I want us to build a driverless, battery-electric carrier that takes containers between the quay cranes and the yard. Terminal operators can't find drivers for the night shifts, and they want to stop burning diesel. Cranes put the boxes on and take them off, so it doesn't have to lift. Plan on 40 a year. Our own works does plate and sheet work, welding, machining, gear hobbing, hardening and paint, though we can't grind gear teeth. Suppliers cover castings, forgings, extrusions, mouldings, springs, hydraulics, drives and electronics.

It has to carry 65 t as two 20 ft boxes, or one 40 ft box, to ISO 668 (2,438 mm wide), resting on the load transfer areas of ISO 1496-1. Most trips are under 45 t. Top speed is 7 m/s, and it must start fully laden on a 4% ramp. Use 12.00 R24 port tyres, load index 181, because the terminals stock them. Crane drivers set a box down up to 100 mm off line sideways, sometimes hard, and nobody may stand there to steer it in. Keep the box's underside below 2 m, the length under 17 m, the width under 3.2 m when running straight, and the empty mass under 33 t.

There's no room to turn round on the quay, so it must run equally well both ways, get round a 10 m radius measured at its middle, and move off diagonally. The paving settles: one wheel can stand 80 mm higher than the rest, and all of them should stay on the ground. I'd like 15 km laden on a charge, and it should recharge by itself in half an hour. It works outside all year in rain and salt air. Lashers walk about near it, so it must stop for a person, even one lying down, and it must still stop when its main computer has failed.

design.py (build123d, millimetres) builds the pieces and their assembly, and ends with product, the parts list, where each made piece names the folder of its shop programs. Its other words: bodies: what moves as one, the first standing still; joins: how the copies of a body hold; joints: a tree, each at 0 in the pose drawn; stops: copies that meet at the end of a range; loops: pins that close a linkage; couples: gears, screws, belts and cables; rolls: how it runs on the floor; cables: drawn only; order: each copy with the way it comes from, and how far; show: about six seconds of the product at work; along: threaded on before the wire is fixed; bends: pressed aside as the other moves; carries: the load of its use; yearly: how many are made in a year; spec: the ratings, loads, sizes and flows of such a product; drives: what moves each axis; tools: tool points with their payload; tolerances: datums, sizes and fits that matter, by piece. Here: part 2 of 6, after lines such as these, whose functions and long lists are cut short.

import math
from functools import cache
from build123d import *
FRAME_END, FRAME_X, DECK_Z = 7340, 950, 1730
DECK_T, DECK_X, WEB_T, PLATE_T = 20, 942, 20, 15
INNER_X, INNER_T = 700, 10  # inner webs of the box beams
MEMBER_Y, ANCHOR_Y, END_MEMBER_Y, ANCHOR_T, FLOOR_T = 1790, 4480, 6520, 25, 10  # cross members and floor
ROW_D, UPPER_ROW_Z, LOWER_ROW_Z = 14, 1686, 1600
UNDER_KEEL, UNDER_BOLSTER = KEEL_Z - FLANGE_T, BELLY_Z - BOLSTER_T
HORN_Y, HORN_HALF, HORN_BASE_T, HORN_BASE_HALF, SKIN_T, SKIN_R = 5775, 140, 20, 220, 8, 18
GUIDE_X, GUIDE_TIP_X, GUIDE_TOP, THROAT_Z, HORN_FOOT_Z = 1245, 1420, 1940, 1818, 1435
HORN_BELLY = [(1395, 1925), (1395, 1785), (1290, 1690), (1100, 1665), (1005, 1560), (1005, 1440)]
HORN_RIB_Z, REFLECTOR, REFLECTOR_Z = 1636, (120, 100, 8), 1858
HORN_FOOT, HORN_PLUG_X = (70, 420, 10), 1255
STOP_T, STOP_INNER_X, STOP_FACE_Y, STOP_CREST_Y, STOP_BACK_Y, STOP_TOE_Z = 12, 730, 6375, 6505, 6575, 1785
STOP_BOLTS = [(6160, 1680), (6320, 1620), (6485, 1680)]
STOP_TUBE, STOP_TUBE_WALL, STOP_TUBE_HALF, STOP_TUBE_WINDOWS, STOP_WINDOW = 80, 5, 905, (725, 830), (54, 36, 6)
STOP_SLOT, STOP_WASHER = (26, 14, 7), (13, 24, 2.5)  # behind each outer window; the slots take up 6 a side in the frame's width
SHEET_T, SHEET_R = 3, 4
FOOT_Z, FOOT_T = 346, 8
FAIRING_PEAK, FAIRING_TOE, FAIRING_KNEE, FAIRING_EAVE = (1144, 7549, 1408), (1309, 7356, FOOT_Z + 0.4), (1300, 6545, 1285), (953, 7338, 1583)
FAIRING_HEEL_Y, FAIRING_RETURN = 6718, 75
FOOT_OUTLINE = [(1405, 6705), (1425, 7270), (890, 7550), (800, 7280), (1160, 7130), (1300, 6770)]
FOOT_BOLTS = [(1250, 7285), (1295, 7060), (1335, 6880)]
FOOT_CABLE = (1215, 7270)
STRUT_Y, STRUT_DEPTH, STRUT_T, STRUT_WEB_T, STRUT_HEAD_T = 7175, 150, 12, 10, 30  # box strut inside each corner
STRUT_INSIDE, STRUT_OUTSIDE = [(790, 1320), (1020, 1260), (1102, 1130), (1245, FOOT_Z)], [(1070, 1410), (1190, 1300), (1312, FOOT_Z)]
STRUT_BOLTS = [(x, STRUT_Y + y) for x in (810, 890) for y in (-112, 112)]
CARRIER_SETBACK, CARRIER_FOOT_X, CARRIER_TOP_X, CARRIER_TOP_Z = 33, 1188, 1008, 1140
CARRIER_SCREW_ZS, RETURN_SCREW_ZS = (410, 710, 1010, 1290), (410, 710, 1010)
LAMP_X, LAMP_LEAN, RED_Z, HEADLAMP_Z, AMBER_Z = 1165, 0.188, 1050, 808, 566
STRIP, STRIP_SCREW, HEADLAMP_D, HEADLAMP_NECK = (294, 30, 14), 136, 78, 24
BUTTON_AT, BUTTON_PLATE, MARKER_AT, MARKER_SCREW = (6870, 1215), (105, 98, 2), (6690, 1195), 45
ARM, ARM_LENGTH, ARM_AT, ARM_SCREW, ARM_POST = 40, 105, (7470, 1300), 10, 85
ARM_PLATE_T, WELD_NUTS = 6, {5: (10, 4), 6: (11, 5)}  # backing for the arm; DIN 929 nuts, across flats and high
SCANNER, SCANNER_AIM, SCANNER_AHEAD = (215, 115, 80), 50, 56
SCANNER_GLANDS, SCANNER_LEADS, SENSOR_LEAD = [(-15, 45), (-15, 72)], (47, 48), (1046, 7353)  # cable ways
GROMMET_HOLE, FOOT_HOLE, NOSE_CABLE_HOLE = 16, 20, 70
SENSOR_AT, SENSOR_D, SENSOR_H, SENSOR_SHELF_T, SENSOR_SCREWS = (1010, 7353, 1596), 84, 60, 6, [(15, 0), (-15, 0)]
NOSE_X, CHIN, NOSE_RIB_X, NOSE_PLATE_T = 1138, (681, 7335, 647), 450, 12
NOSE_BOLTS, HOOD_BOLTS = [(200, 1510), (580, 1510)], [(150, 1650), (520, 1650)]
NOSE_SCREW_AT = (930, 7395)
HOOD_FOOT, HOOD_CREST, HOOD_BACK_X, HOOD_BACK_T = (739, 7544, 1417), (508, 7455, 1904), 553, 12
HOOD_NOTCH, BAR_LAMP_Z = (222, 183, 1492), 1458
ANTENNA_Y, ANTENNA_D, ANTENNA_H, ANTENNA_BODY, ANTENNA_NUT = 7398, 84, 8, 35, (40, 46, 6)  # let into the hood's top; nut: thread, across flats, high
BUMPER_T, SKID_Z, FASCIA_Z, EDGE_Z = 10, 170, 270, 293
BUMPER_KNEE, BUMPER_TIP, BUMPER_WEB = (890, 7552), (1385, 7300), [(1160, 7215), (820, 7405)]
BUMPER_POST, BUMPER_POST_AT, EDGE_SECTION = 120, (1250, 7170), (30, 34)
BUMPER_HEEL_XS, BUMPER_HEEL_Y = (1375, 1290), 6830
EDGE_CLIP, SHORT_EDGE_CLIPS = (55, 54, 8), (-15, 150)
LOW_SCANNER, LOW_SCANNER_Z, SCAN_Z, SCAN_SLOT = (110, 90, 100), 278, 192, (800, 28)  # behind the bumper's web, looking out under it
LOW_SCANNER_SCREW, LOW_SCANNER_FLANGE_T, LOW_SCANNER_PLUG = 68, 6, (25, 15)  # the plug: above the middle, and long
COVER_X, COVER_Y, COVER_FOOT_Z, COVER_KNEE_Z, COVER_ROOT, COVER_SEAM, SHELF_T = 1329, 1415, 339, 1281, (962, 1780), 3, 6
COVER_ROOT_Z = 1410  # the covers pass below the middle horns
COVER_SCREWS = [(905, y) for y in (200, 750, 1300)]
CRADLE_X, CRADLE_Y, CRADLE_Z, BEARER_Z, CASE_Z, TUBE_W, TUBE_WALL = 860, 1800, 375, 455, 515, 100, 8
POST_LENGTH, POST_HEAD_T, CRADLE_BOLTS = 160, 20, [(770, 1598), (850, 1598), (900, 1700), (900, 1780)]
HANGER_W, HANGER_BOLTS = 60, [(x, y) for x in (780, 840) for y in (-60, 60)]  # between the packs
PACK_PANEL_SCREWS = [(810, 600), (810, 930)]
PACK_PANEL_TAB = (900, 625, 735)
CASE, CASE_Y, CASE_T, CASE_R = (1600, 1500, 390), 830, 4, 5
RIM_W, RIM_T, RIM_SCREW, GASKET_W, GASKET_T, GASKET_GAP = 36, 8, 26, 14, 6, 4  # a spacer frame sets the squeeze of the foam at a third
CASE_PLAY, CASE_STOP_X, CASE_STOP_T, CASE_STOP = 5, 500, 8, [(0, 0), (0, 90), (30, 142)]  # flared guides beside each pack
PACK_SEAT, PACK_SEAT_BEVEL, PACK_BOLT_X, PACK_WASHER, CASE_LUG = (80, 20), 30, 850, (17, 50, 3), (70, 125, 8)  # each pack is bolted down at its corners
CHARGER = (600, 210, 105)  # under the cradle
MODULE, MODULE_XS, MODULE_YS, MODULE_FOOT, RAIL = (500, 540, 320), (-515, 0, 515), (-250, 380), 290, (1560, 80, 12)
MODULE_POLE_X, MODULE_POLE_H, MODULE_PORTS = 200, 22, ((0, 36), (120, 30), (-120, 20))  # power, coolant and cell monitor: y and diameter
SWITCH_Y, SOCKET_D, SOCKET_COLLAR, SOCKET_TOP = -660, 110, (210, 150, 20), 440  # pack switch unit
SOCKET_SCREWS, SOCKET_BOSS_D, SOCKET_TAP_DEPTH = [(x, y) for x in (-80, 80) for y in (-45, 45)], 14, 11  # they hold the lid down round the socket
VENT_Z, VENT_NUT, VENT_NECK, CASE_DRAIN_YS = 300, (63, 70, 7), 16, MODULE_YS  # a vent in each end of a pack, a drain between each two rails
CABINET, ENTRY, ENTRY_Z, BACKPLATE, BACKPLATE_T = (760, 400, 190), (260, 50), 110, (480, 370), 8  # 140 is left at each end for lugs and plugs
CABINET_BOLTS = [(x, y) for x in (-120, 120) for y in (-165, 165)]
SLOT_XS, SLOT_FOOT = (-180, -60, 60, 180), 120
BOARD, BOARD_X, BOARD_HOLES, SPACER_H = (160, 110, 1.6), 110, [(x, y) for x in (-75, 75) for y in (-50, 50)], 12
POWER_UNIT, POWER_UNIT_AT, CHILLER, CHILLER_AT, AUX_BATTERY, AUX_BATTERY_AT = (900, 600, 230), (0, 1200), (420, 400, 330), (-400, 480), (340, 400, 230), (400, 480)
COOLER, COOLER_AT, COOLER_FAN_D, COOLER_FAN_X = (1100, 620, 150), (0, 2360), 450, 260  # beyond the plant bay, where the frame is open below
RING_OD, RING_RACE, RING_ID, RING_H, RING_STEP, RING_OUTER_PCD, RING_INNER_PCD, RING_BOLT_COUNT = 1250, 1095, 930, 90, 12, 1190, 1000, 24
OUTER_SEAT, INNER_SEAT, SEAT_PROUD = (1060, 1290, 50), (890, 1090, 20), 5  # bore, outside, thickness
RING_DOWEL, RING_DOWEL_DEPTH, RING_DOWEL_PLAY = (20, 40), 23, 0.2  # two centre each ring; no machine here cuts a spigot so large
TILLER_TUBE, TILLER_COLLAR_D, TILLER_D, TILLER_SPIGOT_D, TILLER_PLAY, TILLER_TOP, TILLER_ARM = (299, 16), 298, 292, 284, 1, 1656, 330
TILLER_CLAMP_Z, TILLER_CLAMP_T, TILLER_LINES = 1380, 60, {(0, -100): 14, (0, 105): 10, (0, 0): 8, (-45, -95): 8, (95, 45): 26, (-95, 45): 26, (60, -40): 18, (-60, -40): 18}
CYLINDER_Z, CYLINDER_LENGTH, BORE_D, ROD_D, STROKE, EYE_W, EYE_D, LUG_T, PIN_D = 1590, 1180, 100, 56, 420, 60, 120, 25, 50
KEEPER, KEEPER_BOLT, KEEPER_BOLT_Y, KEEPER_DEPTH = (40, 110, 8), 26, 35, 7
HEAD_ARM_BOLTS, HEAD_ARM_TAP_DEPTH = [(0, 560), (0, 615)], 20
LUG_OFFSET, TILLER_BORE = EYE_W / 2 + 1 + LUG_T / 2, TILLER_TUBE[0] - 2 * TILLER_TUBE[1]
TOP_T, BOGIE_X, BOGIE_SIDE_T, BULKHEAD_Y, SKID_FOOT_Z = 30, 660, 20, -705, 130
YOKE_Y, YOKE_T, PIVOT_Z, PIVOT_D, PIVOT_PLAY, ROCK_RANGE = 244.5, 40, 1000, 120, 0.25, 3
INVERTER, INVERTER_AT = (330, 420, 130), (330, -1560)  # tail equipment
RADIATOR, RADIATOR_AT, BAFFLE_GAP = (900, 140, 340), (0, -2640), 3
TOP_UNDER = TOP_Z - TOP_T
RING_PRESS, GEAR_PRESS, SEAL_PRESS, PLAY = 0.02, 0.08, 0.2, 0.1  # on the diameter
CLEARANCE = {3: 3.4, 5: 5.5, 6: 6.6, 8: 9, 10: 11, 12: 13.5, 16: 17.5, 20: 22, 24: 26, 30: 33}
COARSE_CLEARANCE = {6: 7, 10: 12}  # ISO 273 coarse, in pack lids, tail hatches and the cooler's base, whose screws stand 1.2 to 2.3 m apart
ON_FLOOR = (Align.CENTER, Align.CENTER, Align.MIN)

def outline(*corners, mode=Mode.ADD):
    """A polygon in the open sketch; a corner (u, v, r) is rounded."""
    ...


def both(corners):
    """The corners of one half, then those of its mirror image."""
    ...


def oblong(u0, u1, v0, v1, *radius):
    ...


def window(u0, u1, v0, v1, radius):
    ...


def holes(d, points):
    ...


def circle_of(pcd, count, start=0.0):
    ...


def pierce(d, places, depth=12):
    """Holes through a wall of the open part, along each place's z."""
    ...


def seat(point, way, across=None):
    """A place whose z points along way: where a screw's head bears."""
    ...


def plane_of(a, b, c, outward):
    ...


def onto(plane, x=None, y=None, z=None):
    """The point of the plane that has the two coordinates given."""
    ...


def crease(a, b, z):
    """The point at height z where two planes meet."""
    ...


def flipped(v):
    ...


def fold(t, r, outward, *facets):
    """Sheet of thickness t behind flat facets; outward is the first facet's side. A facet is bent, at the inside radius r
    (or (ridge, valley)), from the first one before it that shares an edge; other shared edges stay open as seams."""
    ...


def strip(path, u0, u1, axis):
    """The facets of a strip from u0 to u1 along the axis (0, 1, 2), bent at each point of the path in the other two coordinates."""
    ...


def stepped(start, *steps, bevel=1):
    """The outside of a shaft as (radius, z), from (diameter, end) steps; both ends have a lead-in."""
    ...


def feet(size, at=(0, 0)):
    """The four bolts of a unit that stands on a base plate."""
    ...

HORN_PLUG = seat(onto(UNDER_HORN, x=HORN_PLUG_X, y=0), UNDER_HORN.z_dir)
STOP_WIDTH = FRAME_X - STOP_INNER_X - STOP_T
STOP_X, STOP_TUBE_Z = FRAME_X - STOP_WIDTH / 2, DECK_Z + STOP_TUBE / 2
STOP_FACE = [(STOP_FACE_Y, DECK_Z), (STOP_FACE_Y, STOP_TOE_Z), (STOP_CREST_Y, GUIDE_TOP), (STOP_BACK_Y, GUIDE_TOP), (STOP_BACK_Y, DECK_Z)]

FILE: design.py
@cache
def make_horn_belly():
    with BuildPart() as plate:
        add(fold(SKIN_T, 50, (1, 0, 0), *strip(HORN_BELLY, -HORN_HALF, HORN_HALF, 1)))
        pierce(6, [seat((HORN_BELLY[0][0], 0, REFLECTOR_Z), (1, 0, 0))])
        pierce(12, [HORN_PLUG])  # cavity wax goes in here
    return plate.part


@cache
def make_horn_foot():
    with BuildPart() as foot:
        Box(*HORN_FOOT, align=(Align.MIN, Align.CENTER, Align.MAX))
    return foot.part


@cache
def make_horn_rib():
    with BuildPart() as rib:
        with BuildSketch():
            outline((0, 0), (110, 0), (110, 10), (10, 60), (0, 60))
        extrude(amount=SKIN_T / 2, both=True)
    return rib.part


@cache
def make_reflector():
    with BuildPart() as reflector:
        with BuildSketch():
            RectangleRounded(*REFLECTOR[:2], 8)
            holes(CLEARANCE[6], [(0, 0)])
        extrude(amount=REFLECTOR[2])
    return reflector.part


@cache
def make_stop_side():
    with BuildPart() as side:
        with BuildSketch(Plane.YZ):
            outline((6060, 1580), (6060, DECK_Z + 10), (STOP_FACE_Y, DECK_Z + 10), *STOP_FACE[1:4], (STOP_BACK_Y, 1635), (6490, 1580))
            holes(CLEARANCE[20], STOP_BOLTS)
            holes(ROW_D, [(6485, 1753)])
        extrude(amount=STOP_T / 2, both=True)
    return side.part


@cache
def make_stop_cheek():
    with BuildPart() as cheek:
        with BuildSketch(Plane.YZ):
            outline(*STOP_FACE)
        extrude(amount=STOP_T / 2, both=True)
    return cheek.part


@cache
def make_stop_ramp():
    with BuildPart() as ramp:
        add(fold(SKIN_T, SKIN_R, (0, -1, 0), *strip(STOP_FACE[:-1], -STOP_WIDTH / 2, STOP_WIDTH / 2, 0)))
    return ramp.part


@cache
def make_stop_back():
    with BuildPart() as back:
        Box(STOP_WIDTH, STOP_T, GUIDE_TOP - SKIN_T - DECK_Z, align=ON_FLOOR)
        pierce(12, [seat((STOP_TUBE_WINDOWS[1] - STOP_X, 0, STOP_TUBE / 2), (0, 1, 0))])
        pierce(9, [seat((STOP_WIDTH / 2 - 16, 0, z - DECK_Z), (0, 1, 0)) for z in (1832, 1869)])
    return back.part


@cache
def make_stop_tube():
    """Screwed to the two stops through its outer windows, once each is bolted tight to its own beam."""
    with BuildPart() as tube:
        with BuildSketch(Plane.YZ):
            RectangleRounded(STOP_TUBE, STOP_TUBE, 2 * STOP_TUBE_WALL)
            RectangleRounded(STOP_TUBE - 2 * STOP_TUBE_WALL, STOP_TUBE - 2 * STOP_TUBE_WALL, STOP_TUBE_WALL, mode=Mode.SUBTRACT)
        extrude(amount=STOP_TUBE_HALF, both=True)
        with BuildSketch(Plane.XZ):
            with Locations(*both([(x, 0) for x in STOP_TUBE_WINDOWS])):
                RectangleRounded(*STOP_WINDOW)
        extrude(amount=-STOP_TUBE, mode=Mode.SUBTRACT)
        with BuildSketch(Plane.XZ):
            with Locations(*both([(STOP_TUBE_WINDOWS[1], 0)])):
                SlotOverall(*STOP_SLOT[:2])
        extrude(amount=STOP_TUBE, mode=Mode.SUBTRACT)
    return tube.part


# ================================================================ corner fairings, end panel, hood and bumper
FLANK = plane_of(FAIRING_PEAK, FAIRING_TOE, FAIRING_KNEE, (1, 0, 0))
ROOF = plane_of(FAIRING_PEAK, FAIRING_KNEE, FAIRING_EAVE, (0, 0, 1))
FAIRING_HEEL = onto(FLANK, y=FAIRING_HEEL_Y, z=FAIRING_TOE[2])
RETURN = plane_of(FAIRING_HEEL, FAIRING_KNEE, FAIRING_HEEL + Vector(-1, 0.8, 0), (0, -1, 0))
FRONT_EDGE = plane_of(FAIRING_PEAK, FAIRING_TOE, flipped(FAIRING_TOE), (0, 1, 0))
LAMP_FACE = FRONT_EDGE.offset(-CARRIER_SETBACK)
LIP, INSIDE_RETURN = FLANK.offset(-SHEET_T), RETURN.offset(-SHEET_T)
NOSE_FACE = plane_of(FAIRING_PEAK, CHIN, flipped(CHIN), (0, 1, 0))
NOSE_DECK = plane_of(FAIRING_PEAK, flipped(FAIRING_PEAK), (0, FRAME_END + 1, FAIRING_EAVE[2]), (0, 0, 1))
HOOD_FACE = plane_of(HOOD_FOOT, HOOD_CREST, flipped(HOOD_CREST), (0, 1, 0))
HOOD_SIDE = plane_of(HOOD_FOOT, HOOD_CREST, (HOOD_BACK_X, FRAME_END + 2, HOOD_CREST[2]), (1, 0, 0))


def on_flank(y, z, depth=0):
    """A place on the fairing's side, with x level along it."""
    return seat(onto(FLANK, y=y, z=z) - FLANK.z_dir * depth, FLANK.z_dir, Vector(0, 0, 1).cross(FLANK.z_dir))


def on_carrier(z):
    """A place on the slanted line of lamps, with x up along it."""
    point = lambda h: onto(LAMP_FACE, x=LAMP_X - LAMP_LEAN * (h - HEADLAMP_Z), z=h)
    return seat(point(z), LAMP_FACE.z_dir, point(z + 1) - point(z))


# The lamp carrier is screwed to weld nuts: through its lip in front, and through the fairing's return behind.
LIP_SCREWS = [seat(crease(FLANK, FRONT_EDGE.offset(-13), z) - FLANK.z_dir * (2 * SHEET_T + WELD_NUTS[6][1]), -FLANK.z_dir) for z in CARRIER_SCREW_ZS]
RETURN_SCREWS = [seat(crease(RETURN, FLANK.offset(-42), z), RETURN.z_dir) for z in RETURN_SCREW_ZS]
STRIP_PLACES = [on_carrier(RED_Z), on_carrier(AMBER_Z)]
ANTENNA_PLACE = Pos(0, ANTENNA_Y, HOOD_CREST[2])
BAR_LAMP_PLACE = seat(onto(HOOD_FACE.offset(-SHEET_T), x=0, z=BAR_LAMP_Z), HOOD_FACE.z_dir, (1, 0, 0))
ARM_PLACE = Plane(onto(FLANK, y=ARM_AT[0], z=ARM_AT[1]), x_dir=(FLANK.z_dir.X, FLANK.z_dir.Y, 0), z_dir=(0, 0, 1)).location
ARM_BEVEL = math.degrees(math.asin(FLANK.z_dir.Z))
ARM_TAPS, ARM_TAP_DEPTH = [Rot(0, 90 - ARM_BEVEL, 0) * Pos(0, s * ARM_SCREW, 0) for s in (1, -1)], 20
ARM_SCREWS = [on_flank(*ARM_AT) * Pos(s * ARM_SCREW, 0, 0) for s in (1, -1)]
NOSE_SCREWS = [seat(onto(NOSE_DECK, *p), NOSE_DECK.z_dir) for p in both([NOSE_SCREW_AT])]
FLANK_GLANDS, ROOF_GLAND = [on_flank(*ARM_AT) * Pos(*p, 0) for p in SCANNER_GLANDS], seat(onto(ROOF.offset(30), *SENSOR_LEAD) - ROOF.z_dir * 30, ROOF.z_dir)


@cache
def make_corner_fairing_right():
    roof = [FAIRING_PEAK, FAIRING_KNEE, onto(ROOF, x=1138, y=6162), onto(ROOF, x=978, y=6193), onto(ROOF, x=978, y=6500), onto(ROOF, x=FAIRING_EAVE[0], y=6590), FAIRING_EAVE]
    top = crease(FLANK, RETURN, CARRIER_TOP_Z)
    back = [FAIRING_HEEL, top, *(crease(RETURN, FLANK.offset(-FAIRING_RETURN), z) for z in (CARRIER_TOP_Z - 30, FOOT_Z + 1))]
    with BuildPart() as fairing:
        add(fold(SHEET_T, SHEET_R, FLANK.z_dir, [FAIRING_PEAK, FAIRING_TOE, FAIRING_HEEL, top, FAIRING_KNEE], roof, back))
        pierce(CLEARANCE[6], LIP_SCREWS + RETURN_SCREWS)
        pierce(22.5, [on_flank(*BUTTON_AT)])  # 22 mm panel hole for the stop button
        pierce(CLEARANCE[5], [on_flank(*MARKER_AT) * Pos(0, s * MARKER_SCREW, 0) for s in (1, -1)])
        pierce(11, [on_flank(*MARKER_AT)])
        pierce(GROMMET_HOLE + 0.2, [*FLANK_GLANDS, ROOF_GLAND])
        pierce(CLEARANCE[8], ARM_SCREWS)
    return fairing.part


def left_hand(right):
    with BuildPart() as left:
        add(right.mirror(Plane.YZ))
    return left.part


@cache
def make_corner_fairing_left():
    return left_hand(make_corner_fairing_right())


@cache
def make_fairing_foot():
    with BuildPart() as foot:
        with BuildSketch():
            outline(*FOOT_OUTLINE)
            holes(CLEARANCE[10], FOOT_BOLTS)
            holes(FOOT_HOLE + 0.2, [FOOT_CABLE])
        extrude(amount=FOOT_T / 2, both=True)
    return foot.part


STRUT_TOP, STRUT_GAP = UNDER_BOLSTER - STRUT_HEAD_T, STRUT_DEPTH / 2 - STRUT_T


def strut_plate(*outside):
    root, knee, *leg = STRUT_INSIDE
    with BuildPart() as plate:
        with BuildSketch(Plane.XZ):
            outline((root[0], STRUT_TOP), *outside, *leg[::-1], (*knee, 80), root)
        extrude(amount=STRUT_T / 2, both=True)
    return plate.part


@cache
def make_fairing_strut():
    """Front of the box that hangs the corner and the bumper from the bolster. The two boxes of an end bear the drives' full pull of 81 kN."""
    skin = lambda z: (onto(LIP, y=STRUT_Y + STRUT_DEPTH / 2, z=z).X, z)
    return strut_plate((1105, STRUT_TOP), skin(1330), skin(FOOT_Z))


@cache
def make_strut_back():
    return strut_plate(*((x + 10, z) for x, z in STRUT_OUTSIDE))


@cache
def make_strut_outer_web():
    *knees, (x, z) = STRUT_OUTSIDE
    with BuildPart() as web:
        add(fold(STRUT_WEB_T, SKIN_R, (0, 0, 1), *strip([(STRUT_INSIDE[0][0], STRUT_TOP), *knees, (x, z + 3)], -STRUT_GAP, STRUT_GAP, 1)))
    return web.part


@cache
def make_strut_inner_web():
    path = [(x + 10, z + 10) for x, z in STRUT_INSIDE]
    with BuildPart() as web:
        add(fold(STRUT_WEB_T, SKIN_R, (-1, 0, 0), *strip([(path[0][0], STRUT_TOP - STRUT_WEB_T), *path], -STRUT_GAP, STRUT_GAP, 1)))
    return web.part


@cache
def make_strut_head():
    with BuildPart() as head:
        with BuildSketch():
            outline(*oblong(770, 945, STRUT_Y - 145, STRUT_Y + 145, 10))
            holes(CLEARANCE[20], STRUT_BOLTS)
        extrude(amount=STRUT_HEAD_T / 2, both=True)
    return head.part


@cache
def make_lamp_carrier_right():
    """The strip with the lamps, and the inner wall that closes the corner."""
    low, high = FOOT_Z + 3, FAIRING_PEAK[2] - 22
    inner = [onto(LAMP_FACE, x=CARRIER_FOOT_X, z=low), onto(LAMP_FACE, x=CARRIER_TOP_X, z=CARRIER_TOP_Z)]
    lip_face = LIP.offset(-SHEET_T - WELD_NUTS[6][1])
    outer = [crease(lip_face, LAMP_FACE, z) for z in (low, high)]
    lip = [*outer, *(crease(lip_face, FRONT_EDGE.offset(-1), z) for z in (high, low))]
    wall_face, tab_top = plane_of(*inner, crease(INSIDE_RETURN, FLANK.offset(-FAIRING_RETURN - 5), low), (-1, 0, 0)), CARRIER_TOP_Z - 40
    rear = [crease(wall_face, INSIDE_RETURN, z) for z in (low, tab_top)]
    tab = [*rear, *(crease(INSIDE_RETURN, FLANK.offset(-22), z) for z in (tab_top, low))]
    with BuildPart() as carrier:
        add(fold(SHEET_T, SHEET_R, LAMP_FACE.z_dir, [*inner, outer[1] - Vector(120, 0, 0), outer[1], outer[0]], lip, [*inner, rear[1], rear[0]], tab))
        pierce(CLEARANCE[6], LIP_SCREWS + RETURN_SCREWS, 8)
        pierce(CLEARANCE[5], [place * Pos(s * STRIP_SCREW, 0, 0) for place in STRIP_PLACES for s in (1, -1)])
        pierce(15, STRIP_PLACES)
        pierce(HEADLAMP_NECK + 0.5, [on_carrier(HEADLAMP_Z)])
    return carrier.part


@cache
def make_lamp_carrier_left():
    return left_hand(make_lamp_carrier_right())


@cache
def make_scanner_arm():
    with BuildPart() as arm:
        lean = ARM / 2 * math.tan(math.radians(ARM_BEVEL))
        with BuildSketch(Plane.XZ):
            outline((lean, -ARM / 2), (ARM_LENGTH, -ARM / 2), (ARM_LENGTH, ARM / 2), (-lean, ARM / 2))
        extrude(amount=ARM / 2, both=True)
        pierce(CLEARANCE[10], [Pos(ARM_POST, 0, 0)], ARM)
        pierce(8, ARM_TAPS, ARM_TAP_DEPTH)
    return arm.part


@cache
def make_arm_plate():
    """Spreads a pull on the scanner over the fairing's sheet."""
    with BuildPart() as plate:
        with BuildSketch():
            outline((21, 28), (21, -10), (0, -60), (-140, -60, 10), (-140, 28, 10))
            holes(CLEARANCE[8], both([(ARM_SCREW, 0)]))
        extrude(amount=ARM_PLATE_T / 2, both=True)
    return plate.part


@cache
def make_weld_nut(d):
    with BuildPart() as nut:
        with BuildSketch():
            RegularPolygon(WELD_NUTS[d][0] / 2, 6, major_radius=False)
            Circle(d / 2, mode=Mode.SUBTRACT)
        extrude(amount=WELD_NUTS[d][1])
    return nut.part


@cache
def make_end_panel():
    peak, root = Vector(NOSE_X, *FAIRING_PEAK[1:]), onto(NOSE_DECK, x=FAIRING_EAVE[0] - 7, y=FRAME_END + 3)
    chin, edge = Vector(CHIN), peak - Vector(CHIN)
    shoulder = chin + edge * 0.58
    cheek = [chin, shoulder, chin + edge * 0.52 - Vector(0, 260, 0), chin + edge * 0.02 - Vector(0, 60, 0)]
    under = [chin, chin - Vector(10, 50, 0), flipped(chin - Vector(10, 50, 0)), flipped(chin)]
    face = [peak, shoulder, chin, flipped(chin), flipped(shoulder), flipped(peak)]
    with BuildPart() as panel:
        add(fold(SHEET_T, SHEET_R, NOSE_FACE.z_dir, face, [peak, root, flipped(root), flipped(peak)], cheek, [flipped(p) for p in cheek], under))
        pierce(44, [seat(onto(NOSE_DECK, x=0, z=NOSE_BOLTS[0][1]), NOSE_DECK.z_dir)])
        pierce(CLEARANCE[8], NOSE_SCREWS)
    return panel.part


@cache
def make_panel_rib():
    face, deck, root = NOSE_FACE.offset(-SHEET_T), NOSE_DECK.offset(-SHEET_T), FRAME_END + NOSE_PLATE_T
    edge = [onto(deck, x=0, y=root), onto(deck, x=0, y=7525), onto(face, x=0, z=1380), onto(face, x=0, z=700)]
    with BuildPart() as rib:
        with BuildSketch(Plane.YZ):
            outline(*((p.Y, p.Z) for p in edge), (7305, 700), (root, 1250), (root, 1450))
        extrude(amount=SKIN_T / 2, both=True)
    return rib.part


@cache
def make_panel_plate():
    with BuildPart() as plate:
        with BuildSketch(Plane.XZ):
            outline(*oblong(-640, 640, 1450, 1562, 10))
            holes(12, both(NOSE_BOLTS))
            holes(30, [(0, 1510)])
        extrude(amount=NOSE_PLATE_T / 2, both=True)
    return plate.part


@cache
def make_hood():
    foot, crest, back = Vector(HOOD_FOOT), Vector(HOOD_CREST), Vector(HOOD_BACK_X, FRAME_END + 2, HOOD_CREST[2])
    heel = onto(HOOD_SIDE, y=back.Y, z=FAIRING_EAVE[2] + 5)
    notch = [onto(HOOD_FACE, x=HOOD_NOTCH[0], z=foot.Z), onto(HOOD_FACE, x=HOOD_NOTCH[1], z=HOOD_NOTCH[2])]
    half, side = [crest, foot, *notch], [crest, foot, heel, back]
    with BuildPart() as hood:
        add(fold(SHEET_T, SHEET_R, HOOD_FACE.z_dir, [*half, *(flipped(p) for p in reversed(half))], [crest, back, flipped(back), flipped(crest)], side, [flipped(p) for p in side]))
        pierce(ANTENNA_NUT[0] + 0.5, [ANTENNA_PLACE])
    return hood.part


@cache
def make_hood_back():
    edge = lambda z: (onto(HOOD_SIDE.offset(-SHEET_T), y=FRAME_END + HOOD_BACK_T, z=z).X, z)
    with BuildPart() as back:
        with BuildSketch(Plane.XZ):
            outline(*both([edge(FAIRING_EAVE[2] + 5), edge(HOOD_CREST[2] - SHEET_T)]))
            holes(12, both(HOOD_BOLTS))
        extrude(amount=HOOD_BACK_T / 2, both=True)
    return back.part


@cache
def make_lamp_recess():
    with BuildPart() as recess:
        with BuildSketch():
            outline(*oblong(-250, 250, -52, 24, 6))
            holes(CLEARANCE[5], both([(STRIP_SCREW, 0)]))
            holes(11, [(0, 0)])
        extrude(amount=-SHEET_T)
    return recess.part


BUMPER_Z = FOOT_Z - FOOT_T - BUMPER_T
BUMPER_POST_H, BUMPER_HEEL = BUMPER_Z - SKID_Z - BUMPER_T, [(x, BUMPER_HEEL_Y) for x in BUMPER_HEEL_XS]
FASCIA_PATH = [BUMPER_TIP, BUMPER_KNEE, (-BUMPER_KNEE[0], BUMPER_KNEE[1]), (-BUMPER_TIP[0], BUMPER_TIP[1])]
WING = Vector(BUMPER_TIP) - Vector(BUMPER_KNEE)
LONG_EDGE, SHORT_EDGE = 2 * BUMPER_KNEE[0] - 20, round(WING.length) - 20
LONG_EDGE_PLACE = seat((0, BUMPER_KNEE[1], EDGE_Z), (0, 1, 0), (1, 0, 0))
LOW_SCANNER_PLACE = seat((0, BUMPER_WEB[1][1] - BUMPER_T, LOW_SCANNER_Z), (0, -1, 0), (1, 0, 0))
SHORT_EDGE_PLACE = seat(Vector(*BUMPER_KNEE, EDGE_Z) + WING * 0.52, Vector(0, 0, 1).cross(WING), WING)


def edge_screws(length):
    return [Pos(s * (length / 2 - 60), 0, 0) for s in (1, -1)] + [Pos(s * length / 6, 0, 0) for s in (1, -1) if length > 1000]


def mirrored(place):
    """The place on the left side that answers one on the right."""
    plane = Plane(place)
    return seat(flipped(plane.origin), flipped(plane.z_dir), flipped(plane.x_dir))


@cache
def make_bumper_deck():
    with BuildPart() as deck:
        with BuildSketch():
            outline(*both([(BUMPER_KNEE[0] + 2, BUMPER_KNEE[1] + 8), (BUMPER_TIP[0] + 5, BUMPER_TIP[1] + 7), *BUMPER_HEEL, (1130, 7150), (800, 7300)]))
            holes(CLEARANCE[10], both(FOOT_BOLTS))
            holes(FOOT_HOLE + 8, both([FOOT_CABLE]))
        extrude(amount=BUMPER_T)
    return deck.part


@cache
def make_bumper_skid():
    with BuildPart() as skid:
        with BuildSketch():
            outline(*both([(895, 7440), (1390, 7260), *BUMPER_HEEL, (1130, 7130), (800, 7260)]))
        extrude(amount=BUMPER_T)
    return skid.part


@cache
def make_bumper_web():
    scanner, (width, height) = Pos(0, 0, -SKID_Z - BUMPER_T) * LOW_SCANNER_PLACE, SCAN_SLOT
    with BuildPart() as web:
        add(fold(BUMPER_T, SKIN_R, (1, 1, 0), *strip(both(BUMPER_WEB), 0, BUMPER_POST_H, 2)))
        with BuildSketch(Plane.XZ.offset(-BUMPER_WEB[1][1])):
            RectangleRounded(width, 2 * height, 10)
        extrude(amount=BUMPER_T, mode=Mode.SUBTRACT)
        pierce(6, [scanner * Pos(s * LOW_SCANNER_SCREW, 0) for s in (1, -1)])
        pierce(22, [scanner * Pos(0, LOW_SCANNER_PLUG[0])])
    return web.part


def box_tube(w, h, wall, length):
    """Hollow section along z."""
    with BuildPart() as tube:
        with BuildSketch():
            RectangleRounded(w, h, 2 * wall)
            RectangleRounded(w - 2 * wall, h - 2 * wall, wall, mode=Mode.SUBTRACT)
        extrude(amount=length)
    return tube.part


@cache
def make_bumper_post():
    return box_tube(BUMPER_POST, BUMPER_POST, TUBE_WALL, BUMPER_POST_H)


@cache
def make_bumper_rib():
    """Closes the bumper's heel, between deck and skid."""
    with BuildPart() as rib:
        Box(BUMPER_HEEL_XS[0] - BUMPER_HEEL_XS[1], BUMPER_T, BUMPER_POST_H, align=(Align.CENTER, Align.MIN, Align.MIN))
    return rib.part


@cache
def make_bumper_fascia():
    with BuildPart() as fascia:
        add(fold(SKIN_T, SKIN_R, (1, 1, 0), *strip(FASCIA_PATH, FASCIA_Z, BUMPER_Z, 2)))
        wings = [SHORT_EDGE_PLACE, mirrored(SHORT_EDGE_PLACE)]
        pierce(6, [LONG_EDGE_PLACE * p for p in edge_screws(LONG_EDGE)] + [wing * p for wing in wings for p in edge_screws(SHORT_EDGE)])
        pierce(14, [*wings, LONG_EDGE_PLACE * Pos(LONG_EDGE / 2 - 120, 0, 0)])
    return fascia.part

def safety_edge(length, clips):
    depth, height = EDGE_SECTION
    with BuildPart() as edge:
        with BuildSketch(Plane.YZ):
            outline((-height / 2, 0), (height / 2, 0), (height / 2, depth, 14), (-height / 2, depth, 14))
        extrude(amount=length / 2, both=True)
        with Locations(*((x, 0) for x in clips)):
            Box(*EDGE_CLIP, align=ON_FLOOR)
        with Locations(*(p * Pos(0, 0, depth) for p in edge_screws(length))):
            CounterBoreHole(CLEARANCE[6] / 2, 6, depth - 8)
    return edge.part


@cache
def make_long_safety_edge():
    return safety_edge(LONG_EDGE, [0])


@cache
def make_short_safety_edge():
    return safety_edge(SHORT_EDGE, SHORT_EDGE_CLIPS)


# ================================================================ lamps and sensors
@cache
def make_lamp_strip():
    length, width, height = STRIP
    with BuildPart() as lamp:
        with BuildSketch():
            RectangleRounded(length, width, 6)
            holes(CLEARANCE[5], both([(STRIP_SCREW, 0)]))
        extrude(amount=height / 2)
        with BuildSketch(Plane.XY.offset(height / 2)):
            with GridLocations(25, 0, 10, 1):
                Circle(12)
        extrude(amount=height / 2, taper=25)
    return lamp.part


@cache
def make_headlamp():
    r = HEADLAMP_D / 2
    with BuildPart() as lamp:
        with BuildSketch(Plane.XZ):
            outline((0, -30), (HEADLAMP_NECK / 2, -30), (HEADLAMP_NECK / 2, 0), (r, 0), (r, 16, 4), (r - 9, 16), (r - 16, 26, 16), (0, 26))
        revolve()
    return lamp.part


@cache
def make_marker_base():
    with BuildPart() as base:
        with BuildSketch():
            SlotOverall(116, 56, rotation=90)
            holes(CLEARANCE[5], [(0, s * MARKER_SCREW) for s in (1, -1)])
        extrude(amount=10)
    return base.part


@cache
def make_marker_lens():
    with BuildPart() as lens:
        with BuildSketch(Plane.XY.offset(10)):
            RectangleRounded(42, 54, 6)
        extrude(amount=10, taper=15)
    return lens.part


@cache
def make_button_plate():
    with BuildPart() as plate:
        with BuildSketch():
            RectangleRounded(*BUTTON_PLATE[:2], 5)
            Circle(11.25, mode=Mode.SUBTRACT)
        extrude(amount=BUTTON_PLATE[2])
        with GridLocations(BUTTON_PLATE[0] - 14, BUTTON_PLATE[1] - 14, 2, 2):
            Cylinder(4, BUTTON_PLATE[2] + 1.5, align=ON_FLOOR)
    return plate.part


@cache
def make_stop_button():
    z = BUTTON_PLATE[2]
    with BuildPart() as button:
        with BuildSketch(Plane.XZ):
            outline((0, -45), (10.5, -45), (10.5, -20), (11, -20), (11, z), (16, z), (16, z + 14), (10, z + 14), (10, z + 26), (20, z + 28), (20, z + 42, 9), (0, z + 42))
        revolve()
    return button.part


@cache
def make_lock_nut(d, across_flats, height):
    with BuildPart() as nut:
        with BuildSketch():
            RegularPolygon(across_flats / 2, 6, major_radius=False)
            Circle(d / 2, mode=Mode.SUBTRACT)
        extrude(amount=height)
    return nut.part


@cache
def make_corner_scanner():
    length, width, height = SCANNER
    with BuildPart() as scanner:
        for z, fullness in ((4, 0.72), (0.3 * height, 0.9), (0.62 * height, 1), (0.88 * height, 0.84), (height, 0.5)):
            with BuildSketch(Plane.XY.offset(z)):
                with Locations((SCANNER_AHEAD, 0)):
                    SlotOverall(length * fullness, width * (0.4 + 0.6 * fullness) * min(1, fullness + 0.3))
        loft()
        Cylinder(19, 8, align=ON_FLOOR)
        Hole(5, 20)
    return scanner.part


@cache
def make_low_scanner():
    """Hangs head down; its plug reaches through the web."""
    (width, height, depth), (plug_y, plug_length) = LOW_SCANNER, LOW_SCANNER_PLUG
    with BuildPart() as scanner:
        with BuildSketch():
            RectangleRounded(2 * LOW_SCANNER_SCREW + 24, 40, 6)
            holes(CLEARANCE[6], both([(LOW_SCANNER_SCREW, 0)]))
        extrude(amount=LOW_SCANNER_FLANGE_T)
        with BuildSketch():
            RectangleRounded(width, height, 10)
        extrude(amount=depth)
        with BuildSketch(Plane.XZ):
            with Locations((0, depth / 2)):
                Circle(depth / 2 - 5)
        extrude(amount=LOW_SCANNER_Z - SCAN_Z + 10)
        with Locations((0, plug_y)):
            Cylinder(8, plug_length, align=(Align.CENTER, Align.CENTER, Align.MAX))
    return scanner.part


@cache
def make_antenna():
    """A flat radome, with the hood's top as its ground plane and nothing of the carrier above it."""
    r = ANTENNA_NUT[0] / 2
    with BuildPart() as antenna:
        with BuildSketch(Plane.XZ):
            outline((0, -ANTENNA_BODY), (r, -ANTENNA_BODY), (r, 0), (ANTENNA_D / 2, 0), (ANTENNA_D / 2, ANTENNA_H, 6), (0, ANTENNA_H))
        revolve()
    return antenna.part


@cache
def make_upper_sensor():
    r = SENSOR_D / 2
    with BuildPart() as sensor:
        with BuildSketch(Plane.XZ):
            outline((0, 0), (r, 0), (r, 12), (r - 3, 12), (r - 3, 38), (r, 38), (r, SENSOR_H, 18), (0, SENSOR_H))
        revolve()
        pierce(6, [Pos(*p) for p in SENSOR_SCREWS], 14)
    return sensor.part


# ================================================================ mid covers and battery
COVER_ROOF = plane_of((COVER_X, 0, COVER_KNEE_Z), (COVER_X, 1, COVER_KNEE_Z), (COVER_ROOT[0], 0, COVER_ROOT_Z), (0, 0, 1))
COVER_END = plane_of((COVER_X, COVER_Y, 0), (COVER_X, COVER_Y, 1), (*COVER_ROOT, 0), (1, 0, 0))
POST_X, POST_Y, POST_TOP = CRADLE_X - TUBE_W / 2, CRADLE_Y - POST_LENGTH / 2, UNDER_KEEL - POST_HEAD_T
PACK_SEAT_X, PACK_BOLT_Y, LUG_Z = CASE[0] / 2 + CASE_PLAY, CASE[1] / 2 + CASE_PLAY - TUBE_W / 2, CASE_Z + PACK_SEAT[1]
BEARER_LENGTH = 2 * (PACK_SEAT_X + PACK_SEAT[0])
BEARER_YS = [CASE_Y + PACK_BOLT_Y, CASE_Y - PACK_BOLT_Y, CASE_Y + sum(MODULE_YS) / 2]
VENT_PLACE = seat((CASE[0] / 2, 0, VENT_Z), (1, 0, 0))
BEARER_TAPS = [seat((0, (BEARER_Z - CASE_Z) / 2, BEARER_LENGTH / 2 + x), (0, -1, 0)) for x, y in feet(CHARGER) if y > 0]


@cache
def make_mid_cover_right():
    low, knee, root = (COVER_X, COVER_Y, COVER_FOOT_Z), (COVER_X, COVER_Y, COVER_KNEE_Z), (*COVER_ROOT, COVER_ROOT_Z)
    seam_low, seam_knee = (COVER_X, COVER_SEAM, COVER_FOOT_Z), (COVER_X, COVER_SEAM, COVER_KNEE_Z)
    with BuildPart() as cover:
        add(fold(SHEET_T, SHEET_R, (1, 0, 0), [seam_low, low, knee, seam_knee], [seam_knee, knee, root, (COVER_ROOT[0], COVER_SEAM, COVER_ROOT_Z)],
                 [low, knee, root, (*COVER_ROOT, COVER_FOOT_Z)], [seam_low, low, (COVER_X - 50, COVER_Y - 10, COVER_FOOT_Z), (COVER_X - 50, COVER_SEAM, COVER_FOOT_Z)]))
    return cover.part


@cache
def make_mid_cover_left():
    return left_hand(make_mid_cover_right())


@cache
def make_cover_shelf():
    """Screwed under the beam; it carries the cover."""
    inside, skin = COVER_END.offset(-SHEET_T), COVER_X - SHEET_T
    with BuildPart() as shelf:
        with BuildSketch():
            outline((880, 10), (skin, 10), (skin, COVER_Y - 12), *((x, onto(inside, x=x, z=0).Y) for x in (skin - 12, 975)), (975, 1480), (880, 1480))
            holes(CLEARANCE[12], COVER_SCREWS)
        extrude(amount=SHELF_T / 2, both=True)
    return shelf.part


@cache
def make_cover_rib():
    skin, roof = COVER_X - SHEET_T, lambda x: (x, onto(COVER_ROOF.offset(-SHEET_T), x=x, y=0).Z)
    with BuildPart() as rib:
        with BuildSketch(Plane.XZ):
            outline((975, UNDER_KEEL), (skin, UNDER_KEEL), (skin, COVER_KNEE_Z - 14), roof(skin - 12), roof(975))
            window(1030, 1200, 1090, 1300, 40)
        extrude(amount=SHELF_T / 2, both=True)
    return rib.part


@cache
def make_cradle_side():
    return box_tube(TUBE_W, BEARER_Z - CRADLE_Z, TUBE_WALL, 2 * (CRADLE_Y - TUBE_W))


@cache
def make_cradle_end():
    return box_tube(TUBE_W, CASE_Z - CRADLE_Z, TUBE_WALL, 2 * CRADLE_X)


@cache
def make_cradle_bearer():
    """One lies near each end of a pack, and one under its middle row of module feet. The two innermost carry the charging contact; in the others its holes are drains."""
    with BuildPart() as bearer:
        add(box_tube(TUBE_W, CASE_Z - BEARER_Z, TUBE_WALL, BEARER_LENGTH))
        pierce(10, BEARER_TAPS)
    return bearer.part


@cache
def make_cradle_hanger():
    """Halves the span of the cradle's side."""
    return box_tube(TUBE_W, HANGER_W, TUBE_WALL, POST_TOP - BEARER_Z)


@cache
def make_hanger_head():
    with BuildPart() as head:
        with BuildSketch():
            outline(*oblong(POST_X - 65, POST_X + 65, -85, 85, 10))
            holes(CLEARANCE[16], HANGER_BOLTS)
        extrude(amount=POST_HEAD_T)
    return head.part


@cache
def make_cradle_post():
    with BuildPart() as post:
        add(box_tube(TUBE_W, POST_LENGTH, TUBE_WALL, POST_TOP - CASE_Z))
        pierce(8, [seat((0, POST_LENGTH / 2, z - CASE_Z), (0, 1, 0)) for _, z in PACK_PANEL_SCREWS])
    return post.part


@cache
def make_post_head():
    with BuildPart() as head:
        with BuildSketch():
            outline(*oblong(735, 935, 1562, 1815, 10))
            holes(CLEARANCE[20], CRADLE_BOLTS)
        extrude(amount=POST_HEAD_T / 2, both=True)
    return head.part


@cache
def make_post_rib():
    with BuildPart() as rib:
        with BuildSketch(Plane.XZ):
            outline((CRADLE_X, CRADLE_Z), (CRADLE_X + 60, CRADLE_Z), (CRADLE_X + 72, POST_TOP), (CRADLE_X, POST_TOP))
        extrude(amount=FLOOR_T / 2, both=True)
    return rib.part


@cache
def make_cradle_foot():
    with BuildPart() as foot:
        Box(TUBE_W - 20, 60, PLATE_T, align=ON_FLOOR)
    return foot.part


@cache
def make_case_stop():
    with BuildPart() as stop:
        add(fold(CASE_STOP_T, CASE_STOP_T, (0, -1, 0), *strip(CASE_STOP, -TUBE_W / 2, TUBE_W / 2, 0)))
    return stop.part


@cache
def make_pack_seat():
    """Its sloping end centres the pack across the vehicle."""
    length, height = PACK_SEAT
    with BuildPart() as block:
        with BuildSketch(Plane.XZ):
            outline((0, 0), (length, 0), (length, height), (height * math.tan(math.radians(PACK_SEAT_BEVEL)), height))
        extrude(amount=TUBE_W / 2 - 10, both=True)
        pierce(16, [Pos(PACK_BOLT_X - PACK_SEAT_X, 0)], height + 1)
    return block.part


@cache
def make_case_lug():
    width, height, t = CASE_LUG
    with BuildPart() as lug:
        add(fold(t, 2 * t, (-1, 0, 0), *strip([(CASE[0] / 2, height), (CASE[0] / 2, 0), (BEARER_LENGTH / 2, 0)], -width / 2, width / 2, 1)))
        pierce(CLEARANCE[20], [Pos(PACK_BOLT_X, 0)])
    return lug.part


@cache
def make_charging_contact():
    """The station's head rises from the paving into its four slots: plus, minus, earth and pilot."""
    with BuildPart() as contact:
        add(make_unit(CHARGER))
        with Locations((0, 0, CHARGER[2])), GridLocations(0, 45, 1, 4):
            Box(CHARGER[0] - 80, 20, 80, mode=Mode.SUBTRACT)
    return contact.part


@cache
def make_pack_panel():
    edge, (tab, low, high) = CRADLE_X - 12, PACK_PANEL_TAB
    with BuildPart() as panel:
        with BuildSketch(Plane.XZ):
            outline(*both([(edge, CASE_Z + 3), (edge, low), (tab, low), (tab, high), (edge, high), (edge, POST_TOP - 10),
                           (730, POST_TOP - 10), (730, UNDER_KEEL - 3), (INNER_X - 8, UNDER_KEEL - 3), (INNER_X - 8, 1370)]))
            holes(CLEARANCE[8], both(PACK_PANEL_SCREWS))
        extrude(amount=SHEET_T / 2, both=True)
    return panel.part


def lid_screws(size, pitches):
    """Evenly spaced round the rim, outside the gasket."""
    x, y, steps = size[0] / 2 + RIM_SCREW, size[1] / 2 + RIM_SCREW, [2 * k / pitches - 1 for k in range(pitches)]
    return [p for u in steps for p in ((u * x, -y), (x, u * y), (-u * x, y), (-x, -u * y))]


CASE_SCREWS, CABINET_SCREWS = lid_screws(CASE, 7), lid_screws(CABINET, 3)


def trough(size, t, r):
    """Floor and long walls of a box."""
    x, y, z = size[0] / 2, size[1] / 2, size[2] - RIM_T
    with BuildPart() as box:
        add(fold(t, r, (0, -1, 0), *strip([(-y, z), (-y, 0), (y, 0), (y, z)], -x, x, 0)))
    return box.part


def end_wall(size, t, r):
    x, y, z = size[0] / 2, size[1] / 2 - t, size[2] - RIM_T
    with BuildPart() as end:
        with BuildSketch(Plane.YZ.offset(x)):
            outline(*both([(y, z), (y, t + r), (y - r, t)]))
        extrude(amount=-t)
    return end.part


def rim_plate(size, t, outside, inside=None, screws=(), hole=CLEARANCE[6]):
    """A lid, or a frame; outside and inside are measured from the box's outer faces."""
    with BuildPart() as plate:
        with BuildSketch():
            RectangleRounded(size[0] + 2 * outside, size[1] + 2 * outside, 12)
            if inside is not None:
                RectangleRounded(size[0] + 2 * inside, size[1] + 2 * inside, 6, mode=Mode.SUBTRACT)
            if screws:
                holes(hole, screws)
        extrude(amount=t)
    return plate.part


@cache
def make_battery_case():
    with BuildPart() as case:
        add(trough(CASE, CASE_T, CASE_R))
        pierce(GROMMET_HOLE + 0.2, [Pos(0, y) for y in CASE_DRAIN_YS])
    return case.part


@cache
def make_battery_case_end():
    with BuildPart() as end:
        add(end_wall(CASE, CASE_T, CASE_R))
        pierce(VENT_NUT[0] + 0.5, [VENT_PLACE])
    return end.part


@cache
def make_pack_vent():
    """Its membrane lets the pack breathe, and bursts at 30 mbar (7 kN on the lid); the gas then leaves sideways and down, behind the mid cover.
    The membrane under its cap is left out"""
    r = VENT_NUT[0] / 2
    with BuildPart() as vent:
        with BuildSketch(Plane.XZ):
            outline((r - 4, -VENT_NECK), (r, -VENT_NECK), (r, 0), (r + 9, 0), (r + 9, 24, 3), (0, 24), (0, 21), (r - 4, 21))
        revolve()
        with Locations((0, 0, 5)), PolarLocations(r, 6):
            Box(24, 24, 16, align=ON_FLOOR, mode=Mode.SUBTRACT)
    return vent.part


@cache
def make_battery_rim():
    return rim_plate(CASE, RIM_T, RIM_W, -CASE_T, CASE_SCREWS, hole=6)


@cache
def make_battery_lid_spacer():
    return rim_plate(CASE, GASKET_GAP, RIM_W, GASKET_W + 0.5, CASE_SCREWS, hole=COARSE_CLEARANCE[6])


@cache
def make_battery_gasket():
    return rim_plate(CASE, GASKET_T, GASKET_W, -2)


@cache
def make_socket_gasket():
    with BuildPart() as gasket:
        with BuildSketch():
            RectangleRounded(*SOCKET_COLLAR)
            Circle(SOCKET_D / 2, mode=Mode.SUBTRACT)
            holes(SOCKET_BOSS_D + 1, SOCKET_SCREWS)
        extrude(amount=GASKET_T)
    return gasket.part


@cache
def make_battery_lid():
    with BuildPart() as lid:
        add(rim_plate(CASE, CASE_T, RIM_W, screws=CASE_SCREWS, hole=COARSE_CLEARANCE[6]))
        pierce(SOCKET_D + 4, [Pos(0, SWITCH_Y)])
        pierce(CLEARANCE[6], [Pos(x, SWITCH_Y + y) for x, y in SOCKET_SCREWS])
    return lid.part


RAIL_HOLE_Y = (MODULE_YS[1] - MODULE_YS[0]) / 2 - MODULE_FOOT
RAIL_YS = [MODULE_YS[0] - MODULE_FOOT - RAIL_HOLE_Y, sum(MODULE_YS) / 2, MODULE_YS[1] + MODULE_FOOT + RAIL_HOLE_Y]
RAIL_TOP = CASE_T + RAIL[2]
SOCKET_BOSSES = [Vector(x, SWITCH_Y + y, CASE[2] + GASKET_GAP - RAIL_TOP) for x, y in SOCKET_SCREWS]
SWITCH_FEET = [(x, RAIL_YS[0] - RAIL_HOLE_Y) for x in (MODULE_XS[0], MODULE_XS[2])]


@cache
def make_module_rail():
    with BuildPart() as rail:
        with BuildSketch():
            Rectangle(*RAIL[:2])
            holes(10, [(x, s * RAIL_HOLE_Y) for x in MODULE_XS for s in (1, -1)])
        extrude(amount=RAIL[2])
    return rail.part


@cache
def make_battery_module():
    with BuildPart() as module:
        Box(*MODULE, align=ON_FLOOR)
        fillet(module.edges().filter_by(Axis.Z), 12)
        with BuildSketch():
            RectangleRounded(120, 2 * MODULE_FOOT + 36, 10)
            holes(CLEARANCE[10], [(0, s * MODULE_FOOT) for s in (1, -1)])
        extrude(amount=8)
        for y, d in MODULE_PORTS:
            with Locations(*((s * MODULE_POLE_X, y, MODULE[2]) for s in (1, -1))):
                Cylinder(d / 2, MODULE_POLE_H, align=ON_FLOOR)
    return module.part


@cache
def make_pack_switch():
    """Battery manager, fuse and contactors. The socket on top carries power, earth, signals and two dry-break coolant couplings.
    The lid is screwed down on four bosses of its collar, which set the gasket's squeeze."""
    with BuildPart() as unit:
        with Locations((0, SWITCH_Y, 0)):
            Box(900, 130, 300, align=ON_FLOOR)
            Cylinder(SOCKET_D / 2, SOCKET_TOP - RAIL_TOP, align=ON_FLOOR)
        with BuildSketch(Plane.XY.offset(CASE[2] - RAIL_TOP)):
            with Locations((0, SWITCH_Y)):
                RectangleRounded(*SOCKET_COLLAR)
        extrude(amount=-10)
        with Locations(*SOCKET_BOSSES):
            Cylinder(SOCKET_BOSS_D / 2, GASKET_GAP, align=(Align.CENTER, Align.CENTER, Align.MAX))
            Hole(3, SOCKET_TAP_DEPTH)
        with BuildSketch():
            outline(*oblong(-560, 560, SWITCH_Y, SWITCH_FEET[0][1] + 18, 8))
            holes(CLEARANCE[10], SWITCH_FEET)
        extrude(amount=8)
    return unit.part


# ================================================================ cabinets and plant
@cache
def make_cabinet():
    with BuildPart() as cabinet:
        add(trough(CABINET, SHEET_T, SHEET_R))
        pierce(CLEARANCE[10], [Pos(*p) for p in CABINET_BOLTS])
    return cabinet.part


@cache
def make_cabinet_end():
    with BuildPart() as end:
        add(end_wall(CABINET, SHEET_T, SHEET_R))
        with BuildSketch(Plane.YZ.offset(CABINET[0] / 2)):
            with Locations((0, ENTRY_Z)):
                SlotOverall(ENTRY[0] + 10, ENTRY[1] + 10)
        extrude(amount=-SHEET_T, mode=Mode.SUBTRACT)
    return end.part


@cache
def make_cable_entry():
    """The split inserts that seal and grip each cable are left out of its opening"""
    with BuildPart() as grommet:
        for z, lip in ((-SHEET_T - 3, 16), (-SHEET_T, 10), (0, 16)):
            with BuildSketch(Plane.XY.offset(z)):
                SlotOverall(ENTRY[0] + lip, ENTRY[1] + lip)
                SlotOverall(*ENTRY, mode=Mode.SUBTRACT)
            extrude(amount=3)
    return grommet.part


@cache
def make_cabinet_gasket():
    return rim_plate(CABINET, GASKET_T, GASKET_W, -2)


@cache
def make_cabinet_rim():
    return rim_plate(CABINET, RIM_T, RIM_W, -SHEET_T, CABINET_SCREWS, hole=6)


@cache
def make_cabinet_lid_spacer():
    return rim_plate(CABINET, GASKET_GAP, RIM_W, GASKET_W + 0.5, CABINET_SCREWS)


@cache
def make_cabinet_lid():
    return rim_plate(CABINET, SHEET_T, RIM_W, screws=CABINET_SCREWS)


@cache
def make_backplate():
    with BuildPart() as plate:
        with BuildSketch():
            RectangleRounded(*BACKPLATE, 10)
            holes(CLEARANCE[10], CABINET_BOLTS)
            holes(6, [(x, s * SLOT_FOOT) for x in SLOT_XS for s in (1, -1)])
            holes(3, [(BOARD_X + x, y) for x, y in BOARD_HOLES])
        extrude(amount=BACKPLATE_T)
    return plate.part


@cache
def make_device(height, fins=0):
    """A cased unit that takes one slot of a backplate."""
    with BuildPart() as device:
        with BuildSketch():
            RectangleRounded(100, 2 * SLOT_FOOT + 24, 6)
            holes(CLEARANCE[6], [(0, s * SLOT_FOOT) for s in (1, -1)])
        extrude(amount=4)
        Box(100, 2 * SLOT_FOOT - 30, height, align=ON_FLOOR)
        if fins:
            with Locations((0, 0, height)), GridLocations(90 / (fins - 1), 0, fins, 1):
                Box(3, 2 * SLOT_FOOT - 40, 14, align=ON_FLOOR)
    return device.part


@cache
def make_io_board():
    with BuildPart() as board:
        with BuildSketch():
            Rectangle(*BOARD[:2])
            holes(3.2, BOARD_HOLES)
        extrude(amount=BOARD[2])
    return board.part


@cache
def make_board_spacer():
    with BuildPart() as spacer:
        with BuildSketch():
            RegularPolygon(2.75, 6, major_radius=False)
        extrude(amount=SPACER_H)
        Cylinder(1.5, 6, align=(Align.CENTER, Align.CENTER, Align.MAX))
        pierce(3, [Pos(0, 0, SPACER_H)], 8)
    return spacer.part


@cache
def make_unit(size, hole=CLEARANCE[10]):
    """A cased unit on a base plate with four bolt holes."""
    with BuildPart() as unit:
        Box(*size, align=ON_FLOOR)
        fillet(unit.edges().filter_by(Axis.Z), 12)
        with BuildSketch():
            RectangleRounded(size[0], size[1] + 80, 12)
            holes(hole, feet(size))
        extrude(amount=8)
    return unit.part


@cache
def make_power_unit():
    """Tank with motor, pump, filter, two accumulators, and a manifold whose dump valve empties them when its coil is off."""
    top = POWER_UNIT[2]
    with BuildPart() as unit:
        add(make_unit(POWER_UNIT))
        with Locations((190, -130, top + 125)):
            Cylinder(130, 420, rotation=(0, 90, 0))
        with Locations((-110, -130, top + 125)):
            Cylinder(75, 200, rotation=(0, 90, 0))
        with Locations((-330, -60, top)):
            Box(180, 360, 110, align=ON_FLOOR)
        with Locations((-50, 160, top), (150, 160, top)):
            Cylinder(80, 170, align=ON_FLOOR)
        with Locations((340, 160, top)):
            Cylinder(50, 140, align=ON_FLOOR)
    return unit.part


@cache
def make_plant_cooler():
    """Two cores side by side, for the chiller's condenser and for the oil. Its fans blow 1.2 m3/s down through them: 18 kW warm that by 13 K."""
    with BuildPart() as cooler:
        add(make_unit(COOLER, COARSE_CLEARANCE[10]))
        with BuildSketch(Plane.XY.offset(COOLER[2])):
            with Locations(*both([(COOLER_FAN_X, 0)])):
                Circle(COOLER_FAN_D / 2)
                Circle(60, mode=Mode.SUBTRACT)
        extrude(amount=-70, mode=Mode.SUBTRACT)
    return cooler.part


@cache
def make_inverter():
    with BuildPart() as inverter:
        add(make_unit(INVERTER))
        with Locations((-50, 150, INVERTER[2]), (50, 150, INVERTER[2])):
            Cylinder(28, 25, align=ON_FLOOR)
    return inverter.part


@cache
def make_radiator():
    with BuildPart() as radiator:
        add(make_unit(RADIATOR))
        with BuildSketch(Plane.XZ.offset(-RADIATOR[1] / 2)):
            with Locations(*both([(190, RADIATOR[2] / 2 + 5)])):
                Circle(150)
                Circle(50, mode=Mode.SUBTRACT)
        extrude(amount=60, mode=Mode.SUBTRACT)
    return radiator.part


# ================================================================ steering
RING_GAP = 0.3
OUTER_RING_BOLTS, INNER_RING_BOLTS = (circle_of(pcd, RING_BOLT_COUNT, 180 / RING_BOLT_COUNT) for pcd in (RING_OUTER_PCD, RING_INNER_PCD))
# The dowels are reamed in the same setting as the bolt holes. They only centre a ring: its 24 bolts hold 600 kN of shear by friction.
OUTER_RING_DOWELS, INNER_RING_DOWELS = (circle_of(pcd, 2) for pcd in (RING_OUTER_PCD, RING_INNER_PCD))
OUTER_DOWEL_SEATS = [seat((*p, 0), (0, 0, -1)) for p in OUTER_RING_DOWELS]
TILLER_COLLAR_ZS = [CYLINDER_Z + s * (LUG_OFFSET - LUG_T / 2) - TOP_UNDER for s in (-1, 1)]
TILLER_PROFILE = stepped(0, (TILLER_SPIGOT_D, TOP_T), (TILLER_D, TILLER_COLLAR_ZS[0]), (TILLER_COLLAR_D, TILLER_COLLAR_ZS[1]), (TILLER_D, TILLER_TOP - TOP_UNDER))
BARREL_START, BARREL_END, PISTON_W = 120, 760, 60
PIN_GROOVE = LUG_OFFSET + LUG_T / 2


def keeper_pin(d, play, start, groove):
    """A pin with a groove for its keeper plate."""
    return stepped(start, (d - play, groove), (d - 2 * KEEPER_DEPTH - 1, groove + KEEPER[2] + 0.5), (d - play, groove + KEEPER[2] + 14), bevel=2)


STEERING_PIN = keeper_pin(PIN_D, PLAY, -PIN_GROOVE - 6, PIN_GROOVE)
ROCKER_PIN = keeper_pin(PIVOT_D, PIVOT_PLAY, -YOKE_Y - YOKE_T / 2 - 6, YOKE_Y + YOKE_T / 2)


def keeper_bolts(pin_d):
    """The keeper's bolts, from the pin's centre."""
    return [(pin_d / 2 - KEEPER_DEPTH + KEEPER_BOLT, s * KEEPER_BOLT_Y) for s in (1, -1)]


def raceway(r):
    middle = RING_H / 2
    return [(r, middle - 14), (r - 14, middle), (r, middle + 14)]


@cache
def make_outer_ring():
    race = RING_RACE / 2 + RING_GAP
    with BuildPart() as ring:
        with BuildSketch(Plane.XZ):
            outline((race, RING_STEP), *raceway(race), (race, RING_H), (RING_OD / 2 - 2, RING_H), (RING_OD / 2, RING_H - 2), (RING_OD / 2, RING_STEP))
        revolve()
        pierce(20, [Pos(*p, RING_H) for p in OUTER_RING_BOLTS], 45)
        pierce(RING_DOWEL[0] + RING_DOWEL_PLAY, [Pos(*p, RING_H) for p in OUTER_RING_DOWELS], RING_DOWEL_DEPTH)
    return ring.part


@cache
def make_inner_ring():
    race = RING_RACE / 2
    with BuildPart() as ring:
        with BuildSketch(Plane.XZ):
            outline((race, 0), *raceway(race), (race, RING_H - RING_STEP), (RING_ID / 2, RING_H - RING_STEP), (RING_ID / 2, 2), (RING_ID / 2 + 2, 0))
        revolve()
        pierce(CLEARANCE[20], [Pos(*p) for p in INNER_RING_BOLTS], RING_H)
        pierce(RING_DOWEL[0] + RING_DOWEL_PLAY, [Pos(*p) for p in INNER_RING_DOWELS], RING_DOWEL_DEPTH)
    return ring.part


@cache
def make_outer_seat():
    """Let into the bolster; its face is ground flat and its holes are drilled after welding."""
    t = OUTER_SEAT[2]
    with BuildPart() as ring:
        add(make_ring(*OUTER_SEAT))
        pierce(CLEARANCE[20], [Pos(*p) for p in OUTER_RING_BOLTS], t + 1)
        pierce(10, [Pos(x, -y, t) for x, y in HEAD_ARM_BOLTS], HEAD_ARM_TAP_DEPTH)
        pierce(RING_DOWEL[0], OUTER_DOWEL_SEATS, RING_DOWEL_DEPTH)
    return ring.part


@cache
def make_inner_seat():
    """Welded on the bogie; its face is then ground flat, and its holes are drilled about the tiller's axis."""
    with BuildPart() as ring:
        add(make_ring(*INNER_SEAT))
        pierce(CLEARANCE[20], [Pos(*p) for p in INNER_RING_BOLTS], INNER_SEAT[2] + 1)
        pierce(RING_DOWEL[0], [Pos(*p) for p in INNER_RING_DOWELS], INNER_SEAT[2] + 1)
    return ring.part


@cache
def make_tiller_tube():
    """Turns the bogie; cables and hoses drop through it. Its outside is turned: a shoulder stands on the bogie, a collar spaces the plates, and the encoder's belt runs true."""
    with BuildPart() as tube:
        with BuildSketch(Plane.XZ):
            outline((TILLER_BORE / 2, 0), *TILLER_PROFILE, (TILLER_BORE / 2, TILLER_PROFILE[-1][1]))
        revolve()
    return tube.part


@cache
def make_tiller_trim():
    """A round lip over the tube's rim."""
    r = TILLER_BORE / 2
    with BuildPart() as trim:
        with BuildSketch(Plane.XZ):
            outline((r, -25), (r, 0), (TILLER_D / 2, 0), (TILLER_D / 2, 12, 5), (r - 8, 12, 14), (r - 8, -25))
        revolve()
    return trim.part


@cache
def make_tiller_clamp():
    """Grips each line and turns with the bogie. Sold in halves that screws spread in the tube; drawn as one piece"""
    with BuildPart() as clamp:
        with BuildSketch():
            Circle(TILLER_BORE / 2)
            for at, d in TILLER_LINES.items():
                holes(d + 1, [at])
        extrude(amount=TILLER_CLAMP_T)
    return clamp.part
